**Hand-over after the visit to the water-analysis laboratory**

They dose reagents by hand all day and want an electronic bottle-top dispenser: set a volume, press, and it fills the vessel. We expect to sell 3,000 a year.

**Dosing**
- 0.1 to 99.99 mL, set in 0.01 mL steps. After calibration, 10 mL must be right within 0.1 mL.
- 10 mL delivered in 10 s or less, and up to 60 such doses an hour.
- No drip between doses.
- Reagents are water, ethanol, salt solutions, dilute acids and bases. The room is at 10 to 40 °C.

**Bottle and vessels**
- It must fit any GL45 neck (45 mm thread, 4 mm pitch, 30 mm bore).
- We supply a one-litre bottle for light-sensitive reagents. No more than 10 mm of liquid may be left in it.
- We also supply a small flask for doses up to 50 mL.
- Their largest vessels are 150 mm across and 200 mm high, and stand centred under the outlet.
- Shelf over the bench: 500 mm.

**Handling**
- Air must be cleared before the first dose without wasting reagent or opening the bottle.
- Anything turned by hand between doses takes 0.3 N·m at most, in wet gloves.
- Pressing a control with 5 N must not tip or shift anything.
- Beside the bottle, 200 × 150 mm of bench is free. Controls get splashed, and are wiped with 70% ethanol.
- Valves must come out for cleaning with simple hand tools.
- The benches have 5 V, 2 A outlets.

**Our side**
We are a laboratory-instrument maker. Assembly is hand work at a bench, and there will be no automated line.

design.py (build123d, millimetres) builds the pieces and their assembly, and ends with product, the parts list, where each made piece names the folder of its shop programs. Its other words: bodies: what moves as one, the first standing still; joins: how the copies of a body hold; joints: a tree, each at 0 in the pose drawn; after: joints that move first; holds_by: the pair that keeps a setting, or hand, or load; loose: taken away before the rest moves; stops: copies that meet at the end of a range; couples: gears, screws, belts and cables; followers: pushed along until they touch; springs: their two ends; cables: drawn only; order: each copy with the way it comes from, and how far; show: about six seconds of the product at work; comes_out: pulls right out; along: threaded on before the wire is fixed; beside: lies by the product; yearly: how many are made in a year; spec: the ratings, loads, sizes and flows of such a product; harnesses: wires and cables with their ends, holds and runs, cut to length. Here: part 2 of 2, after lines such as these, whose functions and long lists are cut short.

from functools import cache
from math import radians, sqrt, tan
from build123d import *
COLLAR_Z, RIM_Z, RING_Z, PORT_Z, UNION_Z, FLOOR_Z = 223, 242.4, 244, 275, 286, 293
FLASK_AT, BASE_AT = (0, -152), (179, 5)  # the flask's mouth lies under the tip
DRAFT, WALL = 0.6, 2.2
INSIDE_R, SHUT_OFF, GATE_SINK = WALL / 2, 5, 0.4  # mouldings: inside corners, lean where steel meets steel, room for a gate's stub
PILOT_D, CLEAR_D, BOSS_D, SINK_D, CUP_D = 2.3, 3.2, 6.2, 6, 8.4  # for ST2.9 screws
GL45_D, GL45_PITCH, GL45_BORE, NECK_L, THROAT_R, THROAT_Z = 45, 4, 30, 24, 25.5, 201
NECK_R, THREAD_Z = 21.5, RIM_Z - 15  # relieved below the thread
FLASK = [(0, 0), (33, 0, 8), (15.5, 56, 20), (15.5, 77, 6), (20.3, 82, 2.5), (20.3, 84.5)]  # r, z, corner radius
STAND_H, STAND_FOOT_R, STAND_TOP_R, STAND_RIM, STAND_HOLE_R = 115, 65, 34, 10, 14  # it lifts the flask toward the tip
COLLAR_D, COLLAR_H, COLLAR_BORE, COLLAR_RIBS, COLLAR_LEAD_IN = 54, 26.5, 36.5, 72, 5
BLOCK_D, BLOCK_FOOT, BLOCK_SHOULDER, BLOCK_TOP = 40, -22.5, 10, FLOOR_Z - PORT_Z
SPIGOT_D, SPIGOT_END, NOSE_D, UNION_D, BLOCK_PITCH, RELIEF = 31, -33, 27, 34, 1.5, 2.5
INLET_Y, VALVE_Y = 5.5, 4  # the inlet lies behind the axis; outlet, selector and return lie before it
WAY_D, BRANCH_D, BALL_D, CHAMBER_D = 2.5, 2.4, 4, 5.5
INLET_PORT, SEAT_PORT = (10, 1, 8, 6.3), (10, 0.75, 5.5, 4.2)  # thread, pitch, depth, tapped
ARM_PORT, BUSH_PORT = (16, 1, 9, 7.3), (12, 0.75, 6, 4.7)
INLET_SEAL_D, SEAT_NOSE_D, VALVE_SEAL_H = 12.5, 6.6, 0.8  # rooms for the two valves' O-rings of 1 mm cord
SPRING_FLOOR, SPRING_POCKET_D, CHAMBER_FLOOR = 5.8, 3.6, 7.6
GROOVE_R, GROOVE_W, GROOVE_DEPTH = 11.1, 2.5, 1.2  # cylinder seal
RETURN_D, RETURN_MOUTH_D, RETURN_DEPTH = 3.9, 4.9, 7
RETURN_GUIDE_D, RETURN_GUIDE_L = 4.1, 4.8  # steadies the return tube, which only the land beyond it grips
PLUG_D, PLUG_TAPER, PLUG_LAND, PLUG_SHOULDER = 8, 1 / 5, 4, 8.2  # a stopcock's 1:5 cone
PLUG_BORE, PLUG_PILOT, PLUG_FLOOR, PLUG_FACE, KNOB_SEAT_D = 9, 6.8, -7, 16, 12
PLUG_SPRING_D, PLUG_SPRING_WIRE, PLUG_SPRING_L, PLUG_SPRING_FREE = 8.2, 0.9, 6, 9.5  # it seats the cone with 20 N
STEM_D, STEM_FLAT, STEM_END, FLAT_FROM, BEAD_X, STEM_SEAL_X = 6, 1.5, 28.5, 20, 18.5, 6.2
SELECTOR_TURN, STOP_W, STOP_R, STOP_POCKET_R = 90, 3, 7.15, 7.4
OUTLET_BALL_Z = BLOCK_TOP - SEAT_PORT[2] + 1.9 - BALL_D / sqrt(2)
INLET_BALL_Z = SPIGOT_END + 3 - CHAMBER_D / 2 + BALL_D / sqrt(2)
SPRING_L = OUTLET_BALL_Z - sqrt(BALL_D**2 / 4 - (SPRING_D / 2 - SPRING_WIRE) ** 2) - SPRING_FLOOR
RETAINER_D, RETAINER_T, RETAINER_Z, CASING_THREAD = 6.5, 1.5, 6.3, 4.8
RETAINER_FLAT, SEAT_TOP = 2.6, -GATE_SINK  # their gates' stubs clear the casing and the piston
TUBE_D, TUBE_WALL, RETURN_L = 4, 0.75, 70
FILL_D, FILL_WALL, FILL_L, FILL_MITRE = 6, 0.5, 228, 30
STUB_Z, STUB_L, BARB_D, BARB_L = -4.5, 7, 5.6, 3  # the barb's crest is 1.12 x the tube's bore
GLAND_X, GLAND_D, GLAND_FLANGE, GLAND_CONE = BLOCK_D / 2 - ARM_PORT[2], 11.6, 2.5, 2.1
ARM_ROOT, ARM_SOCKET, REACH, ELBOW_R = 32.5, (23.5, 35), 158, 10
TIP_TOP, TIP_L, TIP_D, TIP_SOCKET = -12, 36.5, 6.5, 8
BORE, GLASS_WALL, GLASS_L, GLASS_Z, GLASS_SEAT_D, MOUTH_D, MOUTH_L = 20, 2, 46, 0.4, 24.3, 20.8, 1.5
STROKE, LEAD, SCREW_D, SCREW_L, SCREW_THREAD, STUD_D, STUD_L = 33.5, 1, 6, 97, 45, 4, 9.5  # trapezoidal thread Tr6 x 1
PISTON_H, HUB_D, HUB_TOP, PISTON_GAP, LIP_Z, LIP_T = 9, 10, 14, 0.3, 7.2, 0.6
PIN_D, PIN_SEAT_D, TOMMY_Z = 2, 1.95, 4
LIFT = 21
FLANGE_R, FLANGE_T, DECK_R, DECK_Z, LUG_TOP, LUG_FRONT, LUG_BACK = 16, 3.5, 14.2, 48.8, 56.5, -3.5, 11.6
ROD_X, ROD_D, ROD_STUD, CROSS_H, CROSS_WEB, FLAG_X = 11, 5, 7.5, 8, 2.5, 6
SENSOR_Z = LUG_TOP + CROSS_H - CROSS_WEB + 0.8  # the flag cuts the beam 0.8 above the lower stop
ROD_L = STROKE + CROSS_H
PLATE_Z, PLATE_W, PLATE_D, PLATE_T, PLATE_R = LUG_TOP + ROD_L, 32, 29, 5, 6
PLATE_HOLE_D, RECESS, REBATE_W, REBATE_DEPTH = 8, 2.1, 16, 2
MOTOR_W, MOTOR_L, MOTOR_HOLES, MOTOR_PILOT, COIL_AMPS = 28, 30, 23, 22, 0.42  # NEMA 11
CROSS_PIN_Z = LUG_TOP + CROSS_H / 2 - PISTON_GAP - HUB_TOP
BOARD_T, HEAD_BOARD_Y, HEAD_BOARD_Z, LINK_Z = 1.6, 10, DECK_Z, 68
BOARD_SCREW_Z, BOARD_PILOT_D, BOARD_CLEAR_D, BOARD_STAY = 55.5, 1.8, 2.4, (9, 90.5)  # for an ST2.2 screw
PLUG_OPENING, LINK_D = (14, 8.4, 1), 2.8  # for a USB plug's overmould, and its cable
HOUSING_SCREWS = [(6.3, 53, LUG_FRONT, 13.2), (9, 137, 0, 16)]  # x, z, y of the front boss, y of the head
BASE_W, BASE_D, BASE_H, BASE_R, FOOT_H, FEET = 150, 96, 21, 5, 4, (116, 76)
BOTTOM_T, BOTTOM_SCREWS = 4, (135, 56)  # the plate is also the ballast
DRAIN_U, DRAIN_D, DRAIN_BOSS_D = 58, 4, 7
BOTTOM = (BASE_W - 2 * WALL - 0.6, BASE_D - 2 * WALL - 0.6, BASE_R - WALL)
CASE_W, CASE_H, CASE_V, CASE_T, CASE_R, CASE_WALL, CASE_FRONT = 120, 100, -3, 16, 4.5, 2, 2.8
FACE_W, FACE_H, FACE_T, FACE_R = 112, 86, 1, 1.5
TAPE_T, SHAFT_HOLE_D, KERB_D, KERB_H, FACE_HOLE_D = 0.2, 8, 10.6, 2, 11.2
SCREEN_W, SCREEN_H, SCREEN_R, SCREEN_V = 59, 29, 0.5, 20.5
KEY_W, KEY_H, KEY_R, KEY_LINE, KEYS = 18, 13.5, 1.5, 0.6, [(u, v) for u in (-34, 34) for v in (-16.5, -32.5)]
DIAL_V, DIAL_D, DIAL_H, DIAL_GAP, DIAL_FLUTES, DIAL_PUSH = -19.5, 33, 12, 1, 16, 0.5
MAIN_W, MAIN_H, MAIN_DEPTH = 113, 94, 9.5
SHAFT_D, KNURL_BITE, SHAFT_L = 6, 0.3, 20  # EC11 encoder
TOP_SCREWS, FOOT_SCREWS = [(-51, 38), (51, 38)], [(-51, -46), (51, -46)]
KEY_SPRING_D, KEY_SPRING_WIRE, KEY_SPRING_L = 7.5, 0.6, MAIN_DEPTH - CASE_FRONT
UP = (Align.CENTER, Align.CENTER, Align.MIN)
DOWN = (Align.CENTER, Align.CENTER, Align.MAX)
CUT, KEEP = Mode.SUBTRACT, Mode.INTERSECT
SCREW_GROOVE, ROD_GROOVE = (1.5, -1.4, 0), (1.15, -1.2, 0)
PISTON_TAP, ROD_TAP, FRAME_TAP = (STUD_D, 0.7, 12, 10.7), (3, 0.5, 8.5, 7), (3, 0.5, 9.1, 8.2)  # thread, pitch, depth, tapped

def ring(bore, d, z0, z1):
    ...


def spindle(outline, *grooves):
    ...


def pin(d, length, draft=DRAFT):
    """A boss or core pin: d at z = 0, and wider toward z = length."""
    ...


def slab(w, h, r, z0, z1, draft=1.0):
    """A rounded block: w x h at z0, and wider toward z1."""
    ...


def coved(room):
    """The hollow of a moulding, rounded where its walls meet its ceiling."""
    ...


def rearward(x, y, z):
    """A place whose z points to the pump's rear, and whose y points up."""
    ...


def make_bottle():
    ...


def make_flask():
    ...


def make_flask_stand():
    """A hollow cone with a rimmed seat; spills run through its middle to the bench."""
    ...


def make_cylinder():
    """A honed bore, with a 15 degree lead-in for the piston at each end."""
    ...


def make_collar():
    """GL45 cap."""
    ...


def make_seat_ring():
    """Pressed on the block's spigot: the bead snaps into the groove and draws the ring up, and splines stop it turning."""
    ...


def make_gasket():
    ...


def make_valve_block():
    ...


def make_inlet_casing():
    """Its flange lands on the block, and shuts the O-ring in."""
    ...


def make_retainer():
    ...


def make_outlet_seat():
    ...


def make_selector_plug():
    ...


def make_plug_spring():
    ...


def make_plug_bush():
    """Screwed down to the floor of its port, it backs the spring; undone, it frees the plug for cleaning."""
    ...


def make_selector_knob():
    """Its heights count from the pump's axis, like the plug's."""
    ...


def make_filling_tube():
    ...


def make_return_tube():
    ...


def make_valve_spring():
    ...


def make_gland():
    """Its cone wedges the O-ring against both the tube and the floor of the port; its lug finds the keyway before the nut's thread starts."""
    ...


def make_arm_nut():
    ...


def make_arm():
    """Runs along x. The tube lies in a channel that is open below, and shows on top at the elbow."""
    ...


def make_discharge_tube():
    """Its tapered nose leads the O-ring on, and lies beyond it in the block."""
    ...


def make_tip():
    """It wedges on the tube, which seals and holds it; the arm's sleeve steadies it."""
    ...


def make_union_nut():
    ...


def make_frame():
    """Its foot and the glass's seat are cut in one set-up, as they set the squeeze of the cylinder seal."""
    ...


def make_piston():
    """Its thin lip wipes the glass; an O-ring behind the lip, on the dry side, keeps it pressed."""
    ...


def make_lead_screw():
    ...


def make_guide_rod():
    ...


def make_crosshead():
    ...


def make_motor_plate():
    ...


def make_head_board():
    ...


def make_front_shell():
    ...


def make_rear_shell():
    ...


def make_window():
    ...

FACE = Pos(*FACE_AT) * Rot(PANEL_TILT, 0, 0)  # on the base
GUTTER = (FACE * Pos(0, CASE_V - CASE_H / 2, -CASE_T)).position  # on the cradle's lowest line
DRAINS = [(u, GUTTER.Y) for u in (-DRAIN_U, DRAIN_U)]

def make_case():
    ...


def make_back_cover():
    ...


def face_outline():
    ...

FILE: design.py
def make_face_tape():
    """Black double-sided film: it bonds and seals the faceplate to the case, and frames the display."""
    with BuildPart() as p:
        with BuildSketch():
            add(face_outline())
            with Locations((0, SCREEN_V)):
                RectangleRounded(SCREEN_W, SCREEN_H, SCREEN_R, mode=CUT)
        extrude(amount=TAPE_T)
    return p.part


def make_faceplate():
    """One clear sheet, unbroken over display and keys."""
    with BuildPart() as p:
        with BuildSketch():
            add(face_outline())
        extrude(amount=FACE_T)
        with BuildSketch(Plane.XY.offset(FACE_T)):
            with Locations(*KEYS):
                RectangleRounded(KEY_W, KEY_H, KEY_R)
                RectangleRounded(KEY_W - 2 * KEY_LINE, KEY_H - 2 * KEY_LINE, KEY_R - KEY_LINE, mode=CUT)
        extrude(amount=-0.3, mode=CUT)
    return p.part


def make_dial():
    ceiling, hub, bore = SHAFT_L - MAIN_DEPTH - DIAL_GAP, 2, (SHAFT_D - KNURL_BITE) / 2
    with BuildPart() as p:
        add(pin(DIAL_D, DIAL_H, -4))
        chamfer(p.edges().group_by(Axis.Z)[-1], 1.2)
        with PolarLocations(DIAL_D / 2 + 4.1, DIAL_FLUTES, start_angle=180 / DIAL_FLUTES):
            add(spindle([(4.6, 1.5), (5.5, DIAL_H)]), mode=CUT)
        add(coved(pin(DIAL_D - 2 * WALL - 0.6, ceiling + 0.3, -4) - Pos(0, 0, hub) * pin(9, DIAL_H)), mode=CUT)
        with Locations((0, 0, hub)):
            add(spindle([(SHAFT_D / 2 + 0.3, 0), (bore, 1), (bore, ceiling - hub)]), mode=CUT)
    return p.part


def make_main_board():
    with BuildPart() as p:
        with BuildSketch():
            with Locations((0, CASE_V)):
                RectangleRounded(MAIN_W, MAIN_H, 2)
            with Locations(*TOP_SCREWS, *FOOT_SCREWS):
                Circle(CLEAR_D / 2, mode=CUT)
            with Locations((0, DIAL_V)), GridLocations(0, 11.2, 1, 2):  # the EC11 encoder's legs
                Circle(1.3, mode=CUT)
        extrude(amount=BOARD_T)
    return p.part


def make_key_spring():
    return ring(KEY_SPRING_D - 2 * KEY_SPRING_WIRE, KEY_SPRING_D, 0, KEY_SPRING_L)


def cradle(grow, top):
    """The trough in which the case stands; a round gutter relieves its corner and joins the drains."""
    chin = CASE_V - CASE_H / 2
    front = (FACE * Pos(0, chin, 0)).position.Y
    with BuildPart() as p:
        with Locations((0, front + 20)):
            add(slab(CASE_W + 1.4 + 2 * grow, 40 + 2 * grow, 0.5 + grow, top, 0, -1))
        with Locations(FACE * Pos(0, chin - grow, -CASE_T - grow)):
            Box(BASE_W, 60, 60, align=(Align.CENTER, Align.MIN, Align.MIN), mode=KEEP)
        with BuildSketch(Plane.YZ), Locations((GUTTER.Y, GUTTER.Z + INSIDE_R + 1)):
            SlotCenterToCenter(2, 2 * (INSIDE_R + grow), rotation=90)
        extrude(amount=DRAIN_U, both=True)
    return p.part


def drain_bores():
    with BuildPart() as p:
        with Locations(*DRAINS):
            add(pin(DRAIN_D, BASE_H - WALL, -DRAFT))
    return p.part


def base_moulding():
    room = slab(BASE_W - 2 * WALL, BASE_D - 2 * WALL, BASE_R - WALL, 0, BASE_H - WALL, -1)
    with BuildPart() as beside_cradle:
        Box(BASE_W, BASE_D, BASE_H - WALL, align=UP)
        add(split(cradle(WALL, BASE_H - 1), Plane.XY.offset(BOTTOM_T), mode=Mode.PRIVATE), mode=CUT)  # it rests on the bottom plate
    with BuildPart() as p:
        add(slab(BASE_W, BASE_D, BASE_R, 0, BASE_H, -1))
        chamfer(p.edges().group_by(Axis.Z)[-1], 1.6)
        add(coved(room) & coved(beside_cradle.part), mode=CUT)
        with Locations(*DRAINS):  # spills run through the plate to the bench
            add(pin(DRAIN_BOSS_D, BASE_H / 2 + 2))
        add([drain_bores(), cradle(0, BASE_H)], mode=CUT)
        with Locations((0, 0, BOTTOM_T)), GridLocations(*BOTTOM_SCREWS, 2, 2):
            add(pin(BOSS_D, BASE_H - WALL - BOTTOM_T))
            add(pin(PILOT_D + 0.1, 13, -DRAFT), mode=CUT)
    return p.part


def make_base():
    with BuildPart() as p:
        add(base_moulding())
        with Locations(*[FACE * Pos(u, v, -CASE_T) for u, v in FOOT_SCREWS]):
            Hole(CLEAR_D / 2, WALL + 1)
    return p.part


def make_bottom_plate():
    with BuildPart() as p:
        with BuildSketch():
            RectangleRounded(*BOTTOM)
            with GridLocations(*BOTTOM_SCREWS, 2, 2):
                Circle(CLEAR_D / 2 + 0.1, mode=CUT)
            with Locations(*DRAINS):
                Circle(DRAIN_BOSS_D / 2 + 0.4, mode=CUT)
        extrude(amount=BOTTOM_T)
    return p.part


# ---- Bought parts ----
def make_motor():
    with BuildPart() as p:
        Box(MOTOR_W, MOTOR_W, MOTOR_L, align=UP)
        chamfer(p.edges().filter_by(Axis.Z), 2)
        Cylinder(MOTOR_PILOT / 2, 2, align=DOWN)
        Hole(SCREW_D / 2 + 0.5)
        Cylinder(6.05, 14.1, align=UP, mode=CUT)
        with GridLocations(MOTOR_HOLES, MOTOR_HOLES, 2, 2):
            Cylinder(1.25, 4.5, align=UP, mode=CUT)
    return p.part


def make_rotor_nut():
    return ring(SCREW_D, 12, 0.05, 14.05)


def make_home_sensor():
    with BuildPart() as p:
        Box(5, 4.2, 5.2, align=DOWN)
        with Locations((0, 0, -1.5)):
            Box(2, 5, 5, align=DOWN, mode=CUT)
    return p.part


def make_display():
    with BuildPart() as p:
        Box(SCREEN_W + 8, SCREEN_H + 13, MAIN_DEPTH - CASE_FRONT - 0.3, align=UP)
        Box(SCREEN_W + 4, SCREEN_H + 4, MAIN_DEPTH - FACE_T - TAPE_T - 0.2, align=UP)
    return p.part


def make_encoder():
    with BuildPart() as p:
        Box(12, 12, 6.3, align=UP)
        Cylinder(3.5, 11.5, align=UP)
        with Locations((0, 0, 3 - DIAL_PUSH)):
            Cylinder(SHAFT_D / 2 + 0.03, 12, align=UP, mode=CUT)
            Cylinder(4.5, 2 + DIAL_PUSH, align=UP, mode=CUT)
    return p.part


def make_encoder_shaft():
    with BuildPart() as p:
        add(spindle([(4.4, 3), (4.4, 5), (SHAFT_D / 2, 5), (SHAFT_D / 2, SHAFT_L)]))
        with BuildSketch(Plane.XY.offset(SHAFT_L)), PolarLocations(SHAFT_D / 2, 18):
            RegularPolygon(0.48, 4)
        extrude(amount=-7, mode=CUT)
    return p.part


def make_tapping_screw(length, d=2.9, head=5.5, high=2.4):
    with BuildPart() as p:
        add(spindle([(0.3, -length), (d / 2, 0.8 * d - length), (d / 2, 0), (head / 2, 0), (head / 2, 0.6 * high), (head / 3, high)]))
        with BuildSketch(Plane.XY.offset(high)):
            Rectangle(head / 2, 0.6)
            Rectangle(0.6, head / 2)
        extrude(amount=-0.55 * high, mode=CUT)
    return p.part


def make_socket_screw(outline):
    with BuildPart() as p:
        add(spindle(outline))
        with BuildSketch(Plane.XY.offset(outline[-1][1])):
            RegularPolygon(1, 6, major_radius=False)
        extrude(amount=-1.3, mode=CUT)
    return p.part


def make_spring_pin(length):  # at its fitted size
    with BuildPart() as p:
        add(ring(PIN_D - 0.8, PIN_D, 0, length))
        Box(PIN_D, 0.2, length, align=(Align.MIN, Align.CENTER, Align.MIN), mode=CUT)
    return p.part


def make_twist_tie():
    with BuildPart() as p:
        with BuildSketch(Plane.YZ):
            SlotOverall(3 * LINK_D + 1.4, LINK_D + 1.4)
            with Locations((0, 5)):
                SlotOverall(9, 1.4, rotation=90)
            SlotOverall(3 * LINK_D, LINK_D, mode=CUT)
        extrude(amount=1.5, both=True)
    return p.part


def make_o_ring(bore, cord):
    return Torus((bore + cord) / 2, cord / 2)


# Frames of the sub-assemblies
PORTS, HEAD = Pos(0, 0, PORT_Z), Pos(0, 0, FLOOR_Z)
SELECTOR = PORTS * Pos(0, -VALVE_Y) * Plane.YZ.location
INLET, RETURN = PORTS * Pos(0, INLET_Y, SPIGOT_END), PORTS * Pos(0, -VALVE_Y, SPIGOT_END + RETURN_DEPTH)
GLAND, ARM = PORTS * Plane.XZ.offset(GLAND_X).location, PORTS * Rot(0, 0, -90)
RAM, MOTOR = HEAD * Pos(0, 0, PISTON_GAP + LIFT), HEAD * Pos(0, 0, PLATE_Z + PLATE_T)
BASE = Pos(*BASE_AT, FOOT_H)
PANEL = BASE * FACE
BOARD = PANEL * Pos(0, 0, -MAIN_DEPTH)
HANK, FLIP = Pos(74, 65, 86) * Rot(0, 30, 0), Rot(0, 180, 0)

if __name__ == "__main__":
    ball, rod, key_spring, foot = Sphere(BALL_D / 2), make_guide_rod(), make_key_spring(), spindle([(4.2, -FOOT_H), (5, 0)])
    long_screw, cradle_screw, base_screw, short_screw = (make_tapping_screw(length) for length in (25, 16, 13, 9.5))
    rod_screw = make_socket_screw([(1.2, -8), (1.5, -7.7), (1.5, -1.86), (3.36, 0)])
    motor_screw = make_socket_screw([(0.95, -8), (1.25, -7.7), (1.25, 0), (2.25, 0), (2.25, 2.5)])
    assembly = Compound(children=[
        Location() * make_bottle(),  # Bottle-1
        Pos(*FLASK_AT, STAND_H) * make_flask(),  # Flask-1
        Pos(*FLASK_AT) * make_flask_stand(),  # Flask stand-1
        Pos(0, 0, COLLAR_Z) * make_collar(),  # Collar-1
        Pos(0, 0, RING_Z) * make_seat_ring(),  # Seat ring-1
        Pos(0, 0, RING_Z) * make_gasket(),  # Gasket-1
        PORTS * make_valve_block(),  # Valve block-1
        INLET * make_inlet_casing(),  # Inlet casing-1
        INLET * Pos(0, 0, VALVE_SEAL_H / 2) * make_o_ring(10, 1),  # Inlet seal-1
        INLET * Pos(0, 0, RETAINER_Z) * make_retainer(),  # Retainer-1
        INLET * Pos(0, 0, STUB_Z) * make_filling_tube(),  # Filling tube-1
        PORTS * Pos(0, INLET_Y, INLET_BALL_Z) * ball,  # Valve ball-1
        PORTS * Pos(0, -VALVE_Y, OUTLET_BALL_Z) * ball,  # Valve ball-2
        PORTS * Pos(0, -VALVE_Y, SPRING_FLOOR) * make_valve_spring(),  # Valve spring-1
        PORTS * Pos(0, -VALVE_Y, BLOCK_TOP) * make_outlet_seat(),  # Outlet seat-1
        PORTS * Pos(0, -VALVE_Y, BLOCK_TOP - SEAT_PORT[2] + VALVE_SEAL_H / 2) * make_o_ring(6.5, 1),  # Outlet seal-1
        RETURN * make_return_tube(),  # Return tube-1
        SELECTOR * make_selector_plug(),  # Selector plug-1
        SELECTOR * Pos(0, 0, STEM_SEAL_X) * make_o_ring(6, 1.5),  # Stem seal-1
        SELECTOR * make_selector_knob(),  # Selector knob-1
        SELECTOR * Pos(0, 0, PLUG_SHOULDER) * make_plug_spring(),  # Plug spring-1
        SELECTOR * Pos(0, 0, PLUG_FACE) * make_plug_bush(),  # Plug bush-1
        GLAND * make_gland(),  # Gland-1
        GLAND * Pos(0, 0, 0.6) * make_o_ring(4, 1.5),  # Gland seal-1
        GLAND * Pos(0, 0, GLAND_FLANGE) * make_arm_nut(),  # Arm nut-1
        ARM * make_arm(),  # Arm-1
        ARM * make_discharge_tube(),  # Discharge tube-1
        ARM * Pos(REACH, 0, TIP_TOP) * make_tip(),  # Tip-1
        Pos(0, 0, UNION_Z) * make_union_nut(),  # Union nut-1
        HEAD * Pos(0, 0, (GLASS_Z - GROOVE_DEPTH) / 2) * make_o_ring(20, 2),  # Cylinder seal-1
        HEAD * Pos(0, 0, GLASS_Z) * make_cylinder(),  # Cylinder-1
        HEAD * make_frame(),  # Frame-1
        RAM * make_piston(),  # Piston-1
        RAM * Pos(0, 0, LIP_Z) * make_o_ring(15, 2),  # Piston seal-1
        RAM * Pos(0, 0, HUB_TOP) * make_lead_screw(),  # Lead screw-1
        HEAD * Pos(0, 0, LUG_TOP + LIFT) * make_crosshead(),  # Crosshead-1
        RAM * rearward(0, -5, HUB_TOP + CROSS_PIN_Z) * make_spring_pin(10),  # Cross pin-1
        *[HEAD * Pos(x, 0, LUG_TOP) * rod for x in (-ROD_X, ROD_X)],  # Guide rod
        HEAD * Pos(0, 0, PLATE_Z) * make_motor_plate(),  # Motor plate-1
        *[MOTOR * Pos(x, 0, -RECESS) * rod_screw for x in (-ROD_X, ROD_X)],  # Rod screw
        MOTOR * make_motor(),  # Motor-1
        MOTOR * make_rotor_nut(),  # Rotor nut-1
        *[MOTOR * at * Pos(0, 0, -PLATE_T) * FLIP * motor_screw for at in GridLocations(MOTOR_HOLES, MOTOR_HOLES, 2, 2)],  # Motor screw
        HEAD * rearward(0, HEAD_BOARD_Y, HEAD_BOARD_Z) * make_head_board(),  # Head board-1
        HEAD * rearward(FLAG_X, HEAD_BOARD_Y, SENSOR_Z) * make_home_sensor(),  # Home sensor-1
        HEAD * rearward(0, HEAD_BOARD_Y + BOARD_T, BOARD_SCREW_Z) * make_tapping_screw(6.5, 2.2, 4.2, 1.8),  # Board screw-1
        HEAD * make_front_shell(),  # Front shell-1
        HEAD * make_rear_shell(),  # Rear shell-1
        HEAD * make_window(),  # Window-1
        *[HEAD * rearward(side * x, y, z) * long_screw for x, z, _, y in HOUSING_SCREWS for side in (-1, 1)],  # Housing screw
        BASE * make_base(),  # Base-1
        BASE * make_bottom_plate(),  # Bottom plate-1
        *[BASE * at * FLIP * base_screw for at in GridLocations(*BOTTOM_SCREWS, 2, 2)],  # Base screw
        *[BASE * at * foot for at in GridLocations(*FEET, 2, 2)],  # Foot
        PANEL * make_case(),  # Case-1
        PANEL * make_back_cover(),  # Back cover-1
        PANEL * Pos(0, 0, -FACE_T) * make_faceplate(),  # Faceplate-1
        PANEL * Pos(0, 0, -FACE_T - TAPE_T) * make_face_tape(),  # Face tape-1
        BOARD * FLIP * make_main_board(),  # Main board-1
        BOARD * Pos(0, SCREEN_V) * make_display(),  # Display-1
        BOARD * Pos(0, DIAL_V) * make_encoder(),  # Encoder-1
        BOARD * Pos(0, DIAL_V) * make_encoder_shaft(),  # Encoder shaft-1
        PANEL * Pos(0, DIAL_V, DIAL_GAP) * make_dial(),  # Dial-1
        *[BOARD * Pos(*at) * key_spring for at in KEYS],  # Key spring
        *[BOARD * Pos(u, v, -BOARD_T - CASE_WALL) * FLIP * short_screw for u, v in TOP_SCREWS],  # Panel screw
        *[PANEL * Pos(u, v, -CASE_T - WALL) * FLIP * cradle_screw for u, v in FOOT_SCREWS],  # Cradle screw
        HANK * make_twist_tie(),  # Twist tie-1
    ])


def at(place, x=0, y=0, z=0):
    return [round(v, 4) for v in (place * Pos(x, y, z)).position]


def way(place, x=0, y=0, z=0):
    return [round(v, 6) for v in (place * Pos(x, y, z)).position - place.position]


def made(name, material, finish, *threads, **more):
    more |= {"threads": list(threads)} if threads else {}
    return name, {"folder": name.lower().replace(" ", "_"), "material": material, "finish": finish, **more}


def bought(name, sold_as, **more):
    return name, {"bought": sold_as, **more}


def thread(male, d, pitch, z0, z1, x=0, y=0):
    return {"male": male, "d": d, "pitch": pitch, "from": [x, y, z0], "to": [x, y, z1]}


def tapped(size, place):
    return {"male": False, "d": size[0], "pitch": size[1], "from": at(place), "to": at(place, z=-size[-1])}


def copies(name, count):
    return [f"{name}-{k + 1}" for k in range(count)]


def bight(side):
    """One loop of the cable's hank."""
    return [at(HANK, side * x, 0, z) for x, z in ((40, 13), (55, 0), (40, -13))]


def put(names, side=None, travel=0, **more):
    return {"put": [names] if isinstance(names, str) else names, **({"from": side, "travel": travel} if side else {}), **more}


def act(name, joint, start, end, grip, place, hold, by, curve, source="worked"):
    return {"act": name, "joint": joint, "from": start, "to": end, "grip": grip, "at": place, "hold": hold, "by": by, "curve": curve, "source": source}


WHITE, BLACK, MILKY, STEEL = "#f3f1ea plastic", "black plastic", "#e4e8ee plastic", "stainless steel"
ABOVE, BELOW, FRONT, REAR, RIGHT = [0, 0, 1], [0, 0, -1], [0, -1, 0], [0, 1, 0], [1, 0, 0]
OUT, BEHIND = way(PANEL, z=1), way(PANEL, z=-1)
STEPPER = "non-captive linear stepper motor NEMA 11, 1.8 deg, 0.67 A 5.6 ohm, 60 N mm holding, greased PEEK nut Tr6x1, run at 2 W"
ENCODER = "rotary encoder EC11, knurled shaft, 20 detents 15 N mm, push switch 4 N"
FFKM = {"material": "rubber FFKM", "finish": "black rubber"}
EMPTY, FULL, INLET_LIFT, OUTLET_LIFT = -LIFT, STROKE - LIFT, 1.45, 0.9
LINK_DROP = [[0, 32, 260], [9, 45, 211], [15, 68, 186], [15, 80, 150], [30, 76, 115]]
MM_PER_DEG, COLLAR_TURN, NUT_TURN, PUMP_LIFT = -LEAD / 360, 1350, 2250, 245
OFF_BOTTLE = {"collar": COLLAR_TURN, "mount": PUMP_LIFT}  # "collar" ends where it leaves its thread

product = {
    "name": "Electronic bottle-top dispenser",
    "yearly": 3000,
    "pieces": dict([
        made("Bottle", "amber glass", "amber glass", thread(True, GL45_D, GL45_PITCH, THREAD_Z, RIM_Z)),
        made("Flask", "borosilicate glass 3.3", "clear"),
        made("Flask stand", "PP", WHITE),
        made("Collar", "PP", WHITE, thread(False, GL45_D, GL45_PITCH, COLLAR_LEAD_IN, 20)),
        made("Seat ring", "PP", WHITE),
        made("Gasket", "rubber EPDM", "black rubber"),
        made("Valve block", "ETFE", WHITE,
             thread(True, UNION_D, BLOCK_PITCH, BLOCK_SHOULDER + RELIEF, BLOCK_TOP), tapped(BUSH_PORT, Pos(PLUG_FACE, -VALVE_Y) * Plane.YZ.location),
             tapped(INLET_PORT, Pos(0, INLET_Y, SPIGOT_END) * FLIP), tapped(SEAT_PORT, Pos(0, -VALVE_Y, BLOCK_TOP)), tapped(ARM_PORT, Plane.XZ.offset(BLOCK_D / 2).location)),
        made("Inlet casing", "ETFE", WHITE, thread(True, *INLET_PORT[:2], VALVE_SEAL_H - 0.2, CASING_THREAD)),
        made("Retainer", "ETFE", WHITE),
        made("Outlet seat", "ETFE", WHITE, thread(True, *SEAT_PORT[:2], -3.8, SEAT_TOP)),
        made("Valve spring", "tantalum", STEEL),
        made("Selector plug", "PCTFE", WHITE),
        made("Plug spring", "stainless steel 316", STEEL),
        made("Plug bush", "PVDF", WHITE, thread(True, *BUSH_PORT[:2], 0.4 - BUSH_PORT[3], 0)),
        made("Selector knob", "PP", WHITE),
        made("Filling tube", "FEP", MILKY, flexible=True),
        made("Return tube", "FEP", MILKY, flexible=True),
        made("Discharge tube", "FEP", MILKY, flexible=True),
        made("Gland", "PP-GF30", WHITE),
        made("Arm nut", "PP", WHITE, thread(True, *ARM_PORT[:2], 0.6, 7)),
        made("Arm", "PP", WHITE),
        made("Tip", "FEP", MILKY),
        made("Union nut", "PP", WHITE, thread(False, UNION_D, BLOCK_PITCH, 0, FLOOR_Z + FLANGE_T - UNION_Z)),
        made("Cylinder", "borosilicate glass 3.3", "clear"),
        made("Frame", "PBT-GF30", "dark grey plastic", *[tapped(FRAME_TAP, Pos(x, 0, LUG_TOP)) for x in (-ROD_X, ROD_X)]),
        made("Piston", "PTFE", WHITE, tapped(PISTON_TAP, Pos(0, 0, HUB_TOP))),
        made("Lead screw", "stainless steel 303", STEEL, thread(True, *PISTON_TAP[:2], -STUD_L, SCREW_GROOVE[1]), thread(True, SCREW_D, LEAD, SCREW_L - SCREW_THREAD, SCREW_L)),
        made("Guide rod", "stainless steel 303", STEEL, thread(True, *FRAME_TAP[:2], -ROD_STUD, ROD_GROOVE[1]), tapped(ROD_TAP, Pos(0, 0, ROD_L))),
        made("Crosshead", "acetal (POM)", BLACK),
        made("Motor plate", "aluminium 6061-T6", "aluminium"),
        made("Head board", "FR4", "green plastic"),
        made("Front shell", "PC-ABS", WHITE),
        made("Rear shell", "PC-ABS", WHITE),
        made("Window", "PC", "clear brown"),
        made("Base", "ABS", WHITE),
        made("Bottom plate", "mild steel S235", "white paint"),
        made("Case", "ABS", WHITE),
        made("Back cover", "ABS", WHITE),
        made("Faceplate", "PC", "clear"),
        made("Face tape", "PET", BLACK),
        made("Dial", "ABS", BLACK),
        made("Main board", "FR4", "green plastic"),
        made("Key spring", "spring steel", "tin"),
        bought("Valve ball", "precision valve ball 4 mm, borosilicate", material="glass", finish="clear", grams=0.08),
        bought("Stem seal", "ORING 6x1.5", **FFKM),
        bought("Gland seal", "ORING 4x1.5", **FFKM),
        bought("Cylinder seal", "ORING 20x2", **FFKM),
        bought("Inlet seal", "ORING 10x1", **FFKM),
        bought("Outlet seal", "ORING 6.5x1", **FFKM),
        bought("Piston seal", "ORING 15x2", material="rubber FKM", finish="black rubber"),
        bought("Cross pin", "slotted spring pin ISO 8752 2x10", material="stainless steel", finish=STEEL, grams=0.15),
        bought("Rod screw", "ISO10642 M3x8", finish=STEEL),
        bought("Motor screw", "ISO4762 M2.5x8", finish=STEEL),  # set with thread locker
        bought("Housing screw", "TAPPING 2.9x25", finish=STEEL),
        bought("Cradle screw", "TAPPING 2.9x16", finish=STEEL),
        bought("Base screw", "TAPPING 2.9x13", finish=STEEL),
        bought("Board screw", "TAPPING 2.2x6.5", finish=STEEL),
        bought("Panel screw", "TAPPING 2.9x9.5", finish=STEEL),
        bought("Foot", "FOOT 10x4"),
        bought("Twist tie", "cable twist tie 3 mm", material="PVC", finish=WHITE, grams=0.2, flexible=True),
        bought("Motor", STEPPER, material="steel", finish="blackened steel", grams=105,
               threads=[thread(False, 2.5, 0.45, 0, 4.5, *at(place)[:2]) for place in GridLocations(MOTOR_HOLES, MOTOR_HOLES, 2, 2)]),
        bought("Rotor nut", STEPPER, material="PEEK", finish="#b8a888 plastic", grams=2, threads=[thread(False, SCREW_D, LEAD, 0, 14)]),
        bought("Home sensor", "slotted photo-interrupter, 2 mm gap", material="PC", finish=BLACK, grams=0.2),
        bought("Display", "graphic LCD module 128 x 64, SPI, blue backlight, 5 V 0.2 W", material="glass", finish="#2f74d0 plastic", grams=25),
        bought("Encoder", ENCODER, material="zinc", finish="zinc steel", grams=3),
        bought("Encoder shaft", ENCODER, material="aluminium", finish="aluminium", grams=1.5),
    ]),
    "bodies": {
        "bench": ["Bottle-1"],  # with the panel, which stands free, and the twist tie, which hangs on the cable
        "pump": ["Valve block-1", "Seat ring-1", "Gasket-1", "Inlet casing-1", "Retainer-1", "Outlet seat-1", "Valve spring-1",
                 "Inlet seal-1", "Outlet seal-1", "Plug spring-1", "Plug bush-1", "Board screw-1",
                 "Union nut-1", "Cylinder seal-1", "Cylinder-1", "Frame-1", *copies("Guide rod", 2), "Motor plate-1", *copies("Rod screw", 2), "Motor-1",
                 *copies("Motor screw", 4), "Head board-1", "Home sensor-1", "Front shell-1", "Rear shell-1", "Window-1", *copies("Housing screw", 4)],
        "collar": ["Collar-1"],
        "filling tube": ["Filling tube-1"],
        "return tube": ["Return tube-1"],
        "arm nut": ["Arm nut-1"],
        "arm": ["Arm-1", "Gland-1", "Gland seal-1", "Discharge tube-1", "Tip-1"],
        "rotor": ["Rotor nut-1"],
        "ram": ["Piston-1", "Piston seal-1", "Lead screw-1", "Crosshead-1", "Cross pin-1"],
        "inlet ball": ["Valve ball-1"],
        "outlet ball": ["Valve ball-2"],
        "selector": ["Selector plug-1", "Stem seal-1", "Selector knob-1"],
        "dial": ["Dial-1", "Encoder shaft-1"],
        "flask stand": ["Flask stand-1"],
        "flask": ["Flask-1"],
    },
    "beside": ["Base-1"],
    "joins": [
        ["Gasket-1", "Valve block-1", "press"], ["Seat ring-1", "Valve block-1", "snap"],
        ["Retainer-1", "Inlet casing-1", "press"], ["Arm-1", "Gland-1", "weld"], ["Piston seal-1", "Piston-1", "press"],
        ["Selector knob-1", "Selector plug-1", "press"],  # a bead in the knob also catches in the stem's groove
        ["Tip-1", "Arm-1", "press"], ["Tip-1", "Discharge tube-1", "press"],  # the sleeve's fit is light and only steadies the tip
        ["Cross pin-1", "Lead screw-1", "press"], ["Cross pin-1", "Crosshead-1", "press"], ["Window-1", "Front shell-1", "glue"],
        ["Home sensor-1", "Head board-1", "solder"], ["Faceplate-1", "Face tape-1", "glue"], ["Face tape-1", "Case-1", "glue"], ["Dial-1", "Encoder shaft-1", "press"],
        *[[name, "Main board-1", "solder"] for name in ("Display-1", "Encoder-1", *copies("Key spring", 4))],
        *[[name, "Bottom plate-1", "glue"] for name in copies("Foot", 4)],
    ],
    "joints": [
        {"name": "collar", "type": "screw", "on": "bench", "moves": "collar", "at": [0, 0, RIM_Z], "axis": ABOVE, "pitch": GL45_PITCH, "range": [0, COLLAR_TURN], "comes_out": True},
        {"name": "mount", "type": "slide", "on": "bench", "moves": "pump", "at": [0, 0, RIM_Z], "axis": ABOVE, "range": [0, PUMP_LIFT], "comes_out": True},
        # The tubes are pushed home and pulled off with the pump off its bottle and its cable unplugged
        {"name": "filling tube", "type": "slide", "on": "pump", "moves": "filling tube", "at": at(INLET, z=STUB_Z), "axis": BELOW, "range": [0, STUB_L],
         "comes_out": True, "after": OFF_BOTTLE, "holds_by": ["Filling tube-1", "Inlet casing-1"]},
        {"name": "return tube", "type": "slide", "on": "pump", "moves": "return tube", "at": at(RETURN), "axis": BELOW, "range": [0, RETURN_DEPTH],
         "comes_out": True, "after": OFF_BOTTLE, "holds_by": ["Return tube-1", "Valve block-1"]},
        {"name": "arm nut", "type": "screw", "on": "pump", "moves": "arm nut", "at": at(GLAND), "axis": FRONT, "pitch": ARM_PORT[1], "range": [0, NUT_TURN], "comes_out": True},
        # "arm" ends where its nut leaves the thread; a hand then draws it right out
        {"name": "arm", "type": "slide", "on": "pump", "moves": "arm", "at": at(GLAND), "axis": FRONT, "range": [0, NUT_TURN * ARM_PORT[1] / 360], "comes_out": True},
        {"name": "motor", "type": "hinge", "on": "pump", "moves": "rotor", "at": at(MOTOR), "axis": ABOVE, "range": [FULL / MM_PER_DEG, EMPTY / MM_PER_DEG]},
        {"name": "piston", "type": "slide", "on": "pump", "moves": "ram", "at": at(RAM), "axis": ABOVE, "range": [EMPTY, FULL]},
        # The liquid opens both balls; its weight shuts the inlet ball, the spring the outlet ball
        {"name": "inlet valve", "type": "slide", "on": "pump", "moves": "inlet ball", "at": at(PORTS, 0, INLET_Y, INLET_BALL_Z), "axis": ABOVE, "range": [0, INLET_LIFT], "holds_by": "load"},
        {"name": "outlet valve", "type": "slide", "on": "pump", "moves": "outlet ball", "at": at(PORTS, 0, -VALVE_Y, OUTLET_BALL_Z), "axis": BELOW, "range": [0, OUTLET_LIFT], "holds_by": "load"},
        {"name": "selector", "type": "hinge", "on": "pump", "moves": "selector", "at": at(SELECTOR), "axis": [-1, 0, 0], "range": [0, SELECTOR_TURN], "holds_by": ["Selector plug-1", "Valve block-1"]},
        {"name": "dial", "type": "turn-slide", "on": "bench", "moves": "dial", "at": at(PANEL, 0, DIAL_V), "axis": BEHIND, "range": {"slide": [0, DIAL_PUSH]}, "holds_by": ["Encoder shaft-1", "Encoder-1"]},
        {"name": "flask stand", "type": "slide", "on": "bench", "moves": "flask stand", "at": [*FLASK_AT, 0], "axis": ABOVE, "range": [0, 5], "loose": True},
        {"name": "flask", "type": "slide", "on": "flask stand", "moves": "flask", "at": [*FLASK_AT, STAND_H], "axis": ABOVE, "range": [0, 20], "loose": True},
    ],
    "couples": [{"follows": "piston", "drive": "motor", "ratio": MM_PER_DEG, "between": ["Lead screw-1", "Rotor nut-1"]}],
    "followers": [{"joint": "mount", "between": ["Valve block-1", "Collar-1"], "toward": -1}, {"joint": "arm", "between": ["Arm-1", "Arm nut-1"], "toward": -1}],
    "stops": [
        {"joint": "piston", "at": EMPTY, "between": ["Crosshead-1", "Frame-1"]}, {"joint": "piston", "at": FULL, "between": ["Crosshead-1", "Motor plate-1"]},
        *[{"joint": "selector", "at": angle, "between": ["Selector knob-1", "Valve block-1"]} for angle in (0, SELECTOR_TURN)],
        {"joint": "filling tube", "at": 0, "between": ["Filling tube-1", "Inlet casing-1"]}, {"joint": "return tube", "at": 0, "between": ["Return tube-1", "Valve block-1"]},
    ],

    "springs": [
        {"copy": "Valve spring-1", "from": ["pump", at(PORTS, 0, -VALVE_Y, SPRING_FLOOR)], "to": ["outlet ball", at(PORTS, 0, -VALVE_Y, SPRING_FLOOR + SPRING_L)]},
        {"copy": "Plug spring-1", "from": ["selector", at(SELECTOR, z=PLUG_SHOULDER)], "to": ["pump", at(SELECTOR, z=PLUG_SHOULDER + PLUG_SPRING_L)]},
    ],
    "harnesses": [
        {"name": "Motor lead", "after": "@sensor board",
         "ends": {"motor": {"on": "Motor-1", "by": "lead", "at": at(MOTOR, 0, MOTOR_W / 2, MOTOR_L - 5), "out": [0, 0.6, -0.8], "row": RIGHT, "pitch": 1},
                  "board": {"board": "Head board-1", "ref": "J2"}},
         "runs": [["motor", 40, at(MOTOR, 0, 16.3, 0), "board"]],
         "wires": [[net, f"motor.{k}", f"board.{k}", f"AWG28 {colour}", COIL_AMPS]
                   for k, (net, colour) in enumerate((("B1", "red"), ("B2", "blue"), ("A2", "green"), ("A1", "black")), 1)]},
        {"name": "Link cable", "after": "@panel",
         "ends": {"pump": {"board": "Head board-1", "ref": "J1", "exit": BELOW}, "panel": {"board": "Main board-1", "ref": "J2"}},
         "holds": {f"tie {k}": {"by": "Twist tie-1", "after": "Twist tie-1", "at": at(HANK, 0, (1 - k) * LINK_D), "along": way(HANK, (-1) ** k)} for k in range(3)},
         "runs": [["pump", 305, *LINK_DROP, "tie 0", 150, *bight(1), "tie 1", 140, *bight(-1), "tie 2", 90, at(HANK, 45, -15), "panel"]],
         "cables": [{"kind": "white USB cable", "d": LINK_D, "from": "pump", "to": "panel", "amps": 0.9}]},
    ],
    "order": [
        {"group": "plug", "steps": [put("Selector plug-1"), put("Stem seal-1", RIGHT, 25)]},
        {"group": "inlet", "steps": [put("Inlet casing-1"), put("Valve ball-1", ABOVE, 10), put("Retainer-1", ABOVE, 5), put("Inlet seal-1", ABOVE, 10)]},
        {"group": "ram", "steps": [put("Piston-1"), put("Piston seal-1", ABOVE, 12), put("Lead screw-1", ABOVE, 10)]},
        {"group": "sensor board", "steps": [put("Head board-1"), put("Home sensor-1", FRONT, 10)]},
        {"group": "drive", "steps": [
            put("Frame-1"), put("Union nut-1", ABOVE, 70), put(copies("Guide rod", 2), ABOVE, 10), put("Crosshead-1", ABOVE, 25), put("@ram", BELOW, 145),
            put("Cross pin-1", FRONT, 15), put("Motor plate-1", ABOVE, 40), put(copies("Rod screw", 2), ABOVE, 15), put(["Motor-1", "Rotor nut-1"], ABOVE, 40),
            put(copies("Motor screw", 4), BELOW, 12), put("Cylinder-1", BELOW, 60), put("@sensor board", REAR, 20), put("Board screw-1", REAR, 10)]},
        {"group": "front", "steps": [put("Front shell-1"), put("Window-1", FRONT, 20)]},
        {"group": "spout", "steps": [
            put("Gland-1"), put("Arm nut-1", FRONT, 25), put("Arm-1", FRONT, 15), put("Discharge tube-1", in_place="threaded"), put("Tip-1", BELOW, 15), put("Gland seal-1", REAR, 5)]},
        {"group": "pump", "steps": [
            put("Valve block-1"), put("@plug", RIGHT, 30), put("Plug spring-1", RIGHT, 25), put("Plug bush-1", RIGHT, 20), put("Selector knob-1", RIGHT, 15),
            put("Valve spring-1", ABOVE, 15), put("Valve ball-2", ABOVE, 12), put("Outlet seal-1", ABOVE, 8), put("Outlet seat-1", ABOVE, 8),
            put("Collar-1", BELOW, 15), put("Seat ring-1", BELOW, 35), put("Gasket-1", BELOW, 25), put("@inlet", BELOW, 30),
            put("Return tube-1", BELOW, 35), put("Filling tube-1", BELOW, 20), put("Cylinder seal-1", ABOVE, 5), put("@drive", ABOVE, 15),
            put("@front", FRONT, 45), put("Rear shell-1", REAR, 30), put(copies("Housing screw", 4), REAR, 35), put("@spout", FRONT, 15)]},
        {"group": "electronics", "steps": [put("Main board-1"), put(["Encoder-1", "Encoder shaft-1"], OUT, 10), put(["Display-1", *copies("Key spring", 4)], OUT, 10)]},
        {"group": "panel", "steps": [
            put("Case-1"), put("Face tape-1", OUT, 10), put("Faceplate-1", OUT, 10), put("@electronics", BEHIND, 30), put("Back cover-1", BEHIND, 10), put(copies("Panel screw", 2), BEHIND, 15),
            put("Dial-1", OUT, 15), put("Base-1", BELOW, 20), put(copies("Cradle screw", 2), BEHIND, 20),
            put("Bottom plate-1", BELOW, 10), put(copies("Base screw", 4), BELOW, 15), put(copies("Foot", 4), BELOW, 5)]},
        put("Bottle-1"), put("@pump", ABOVE, PUMP_LIFT), put("@panel", ABOVE, 30), put("Twist tie-1", in_place="tied"), put("Flask stand-1", ABOVE, 30), put("Flask-1", ABOVE, 20),
    ],
    "show": [
        {"light": True, "seconds": 0.3}, {"move": {"selector": SELECTOR_TURN}, "seconds": 0.5},
        {"move": {"motor": EMPTY / MM_PER_DEG, "outlet valve": OUTLET_LIFT}, "seconds": 1},
        {"move": {"selector": 0, "outlet valve": 0, "dial.turn": 180}, "seconds": 0.8}, {"move": {"dial.slide": DIAL_PUSH}, "seconds": 0.2},
        {"move": {"dial.slide": 0, "inlet valve": INLET_LIFT}, "seconds": 0.2}, {"move": {"motor": FULL / MM_PER_DEG}, "seconds": 1.5},
        {"move": {"inlet valve": 0, "outlet valve": OUTLET_LIFT}, "seconds": 0.2}, {"move": {"motor": EMPTY / MM_PER_DEG}, "seconds": 1.5},
    ],
    "spec": {
        "volts": 5, "watts": 5, "bar": 0.5, "range_c": [10, 40],  # from a 5 V adapter at the panel's second socket
        "mates": [["Collar-1", "GL45 cap"], ["Bottle-1", "GL45 neck"]],
        "wetted": ["Bottle-1", "Gasket-1", "Filling tube-1", "Inlet casing-1", "Inlet seal-1", "Retainer-1", *copies("Valve ball", 2), "Valve block-1",
                   "Cylinder-1", "Cylinder seal-1", "Piston-1", "Outlet seat-1", "Outlet seal-1", "Valve spring-1", "Selector plug-1", "Stem seal-1",
                   "Return tube-1", "Gland seal-1", "Discharge tube-1", "Tip-1", "Flask-1"],
        "meets": ["water", "ethanol", "salt solutions", "dilute acids", "bases"],  # as with all glass, no hydrofluoric acid or hot strong alkali
        "work": [{"drive": "motor", "by": "motor", "out": "piston", "travel": STROKE, "newtons": 35, "rated": 28}],  # N mm at 0.42 A and 240 rpm
        "loads": [{"in": "Cylinder-1", "bar": 0.5}, {"joint": "selector", "newton_metres": 0.3}],
        "flows": [
            {"of": "water", "bar": 0.5, "bore": 1.2, "in": at(INLET, z=STUB_Z - FILL_L + 4), "out": at(ARM, REACH, 0, TIP_TOP - TIP_L + 1),
             "open": {"inlet valve": 1, "outlet valve": OUTLET_LIFT, "selector": 0}, "shut": {"inlet valve": 0, "outlet valve": 0}},
            {"of": "water", "bar": 0.5, "bore": 1.2, "in": at(HEAD, z=5), "out": at(RETURN, z=2 - RETURN_L),
             "open": {"outlet valve": OUTLET_LIFT, "selector": SELECTOR_TURN}, "shut": {"outlet valve": OUTLET_LIFT, "selector": 0}},
        ],
        "acts": [
            act("hose on barb", "filling tube", STUB_L, 0, "Filling tube-1", at(INLET, FILL_D / 2, 0, STUB_Z - 30), "Valve block-1", [["Filling tube-1", "Inlet casing-1"]],
                [[STUB_L, 0], [STUB_L - 1.2, 0], [STUB_L - BARB_L, 35], [0, 50]]),
            act("push in the return tube", "return tube", RETURN_DEPTH, 0, "Return tube-1", at(RETURN, TUBE_D / 2, 0, -40), "Valve block-1", [["Return tube-1", "Valve block-1"]],
                [[RETURN_DEPTH, 0], [RETURN_DEPTH - RETURN_GUIDE_L, 0], [2, 24], [1.8, 8], [0, 31]]),
            act("fitting nut", "arm nut", NUT_TURN, 0, "Arm nut-1", at(GLAND, 9.5, 0, 14), "Valve block-1", [["Arm nut-1", "Valve block-1"], ["Gland seal-1", "Valve block-1"]],
                [[NUT_TURN, 10], [110, 15], [20, 90], [0, 400]], "usual value"),
            act("screw cap", "collar", COLLAR_TURN, 0, "Collar-1", [COLLAR_D / 2, 0, COLLAR_Z + 10], "Bottle-1", [["Collar-1", "Bottle-1"], ["Gasket-1", "Bottle-1"]],
                [[COLLAR_TURN, 30], [36, 40], [18, 700], [0, 1500]], "usual value"),
            # The plug belongs to the link cable, and pushes on the socket of the head board
            {"act": "plug in the cable", "mate": "micro USB plug", "grip": "Head board-1", "at": at(HEAD, 0, 19, LINK_Z), "hold": "Front shell-1",
             "by": ["socket springs"], "curve": [[0, 0], [1.5, 6], [2.5, 12], [3.5, 7]], "source": "usual value"},
            act("lift", "flask", 0, 20, "Flask-1", [FLASK_AT[0] + FLASK[2][0], FLASK_AT[1], STAND_H + 68], "Flask stand-1", ["weight"], [[0, 0.45], [20, 0.45]]),
            act("turn the selector", "selector", 0, SELECTOR_TURN, "Selector knob-1", at(SELECTOR, -12, 4, 27), "Valve block-1",
                [["Selector plug-1", "Valve block-1"], ["Stem seal-1", "Valve block-1"], "Plug spring-1"], [[0, 0], [2, 16], [8, 12], [88, 12], [90, 22]]),  # N at the tail: 200 N mm to start
            act("knob detent", "dial.turn", 0, 18, "Dial-1", at(PANEL, DIAL_D / 2 - 0.5, DIAL_V, 7), "Base-1", [["Encoder shaft-1", "Encoder-1"]],
                [[0, 0], [4.5, 15], [9, 3], [13.5, -9], [18, 0]], "usual value"),
            act("key press", "dial.slide", 0, DIAL_PUSH, "Dial-1", at(PANEL, 0, DIAL_V, DIAL_GAP + DIAL_H), "Base-1", [["Encoder shaft-1", "Encoder-1"]],
                [[0, 0], [0.3, 4], [0.4, 2.5], [DIAL_PUSH, 4.5]], "usual value"),
        ],
    },
}
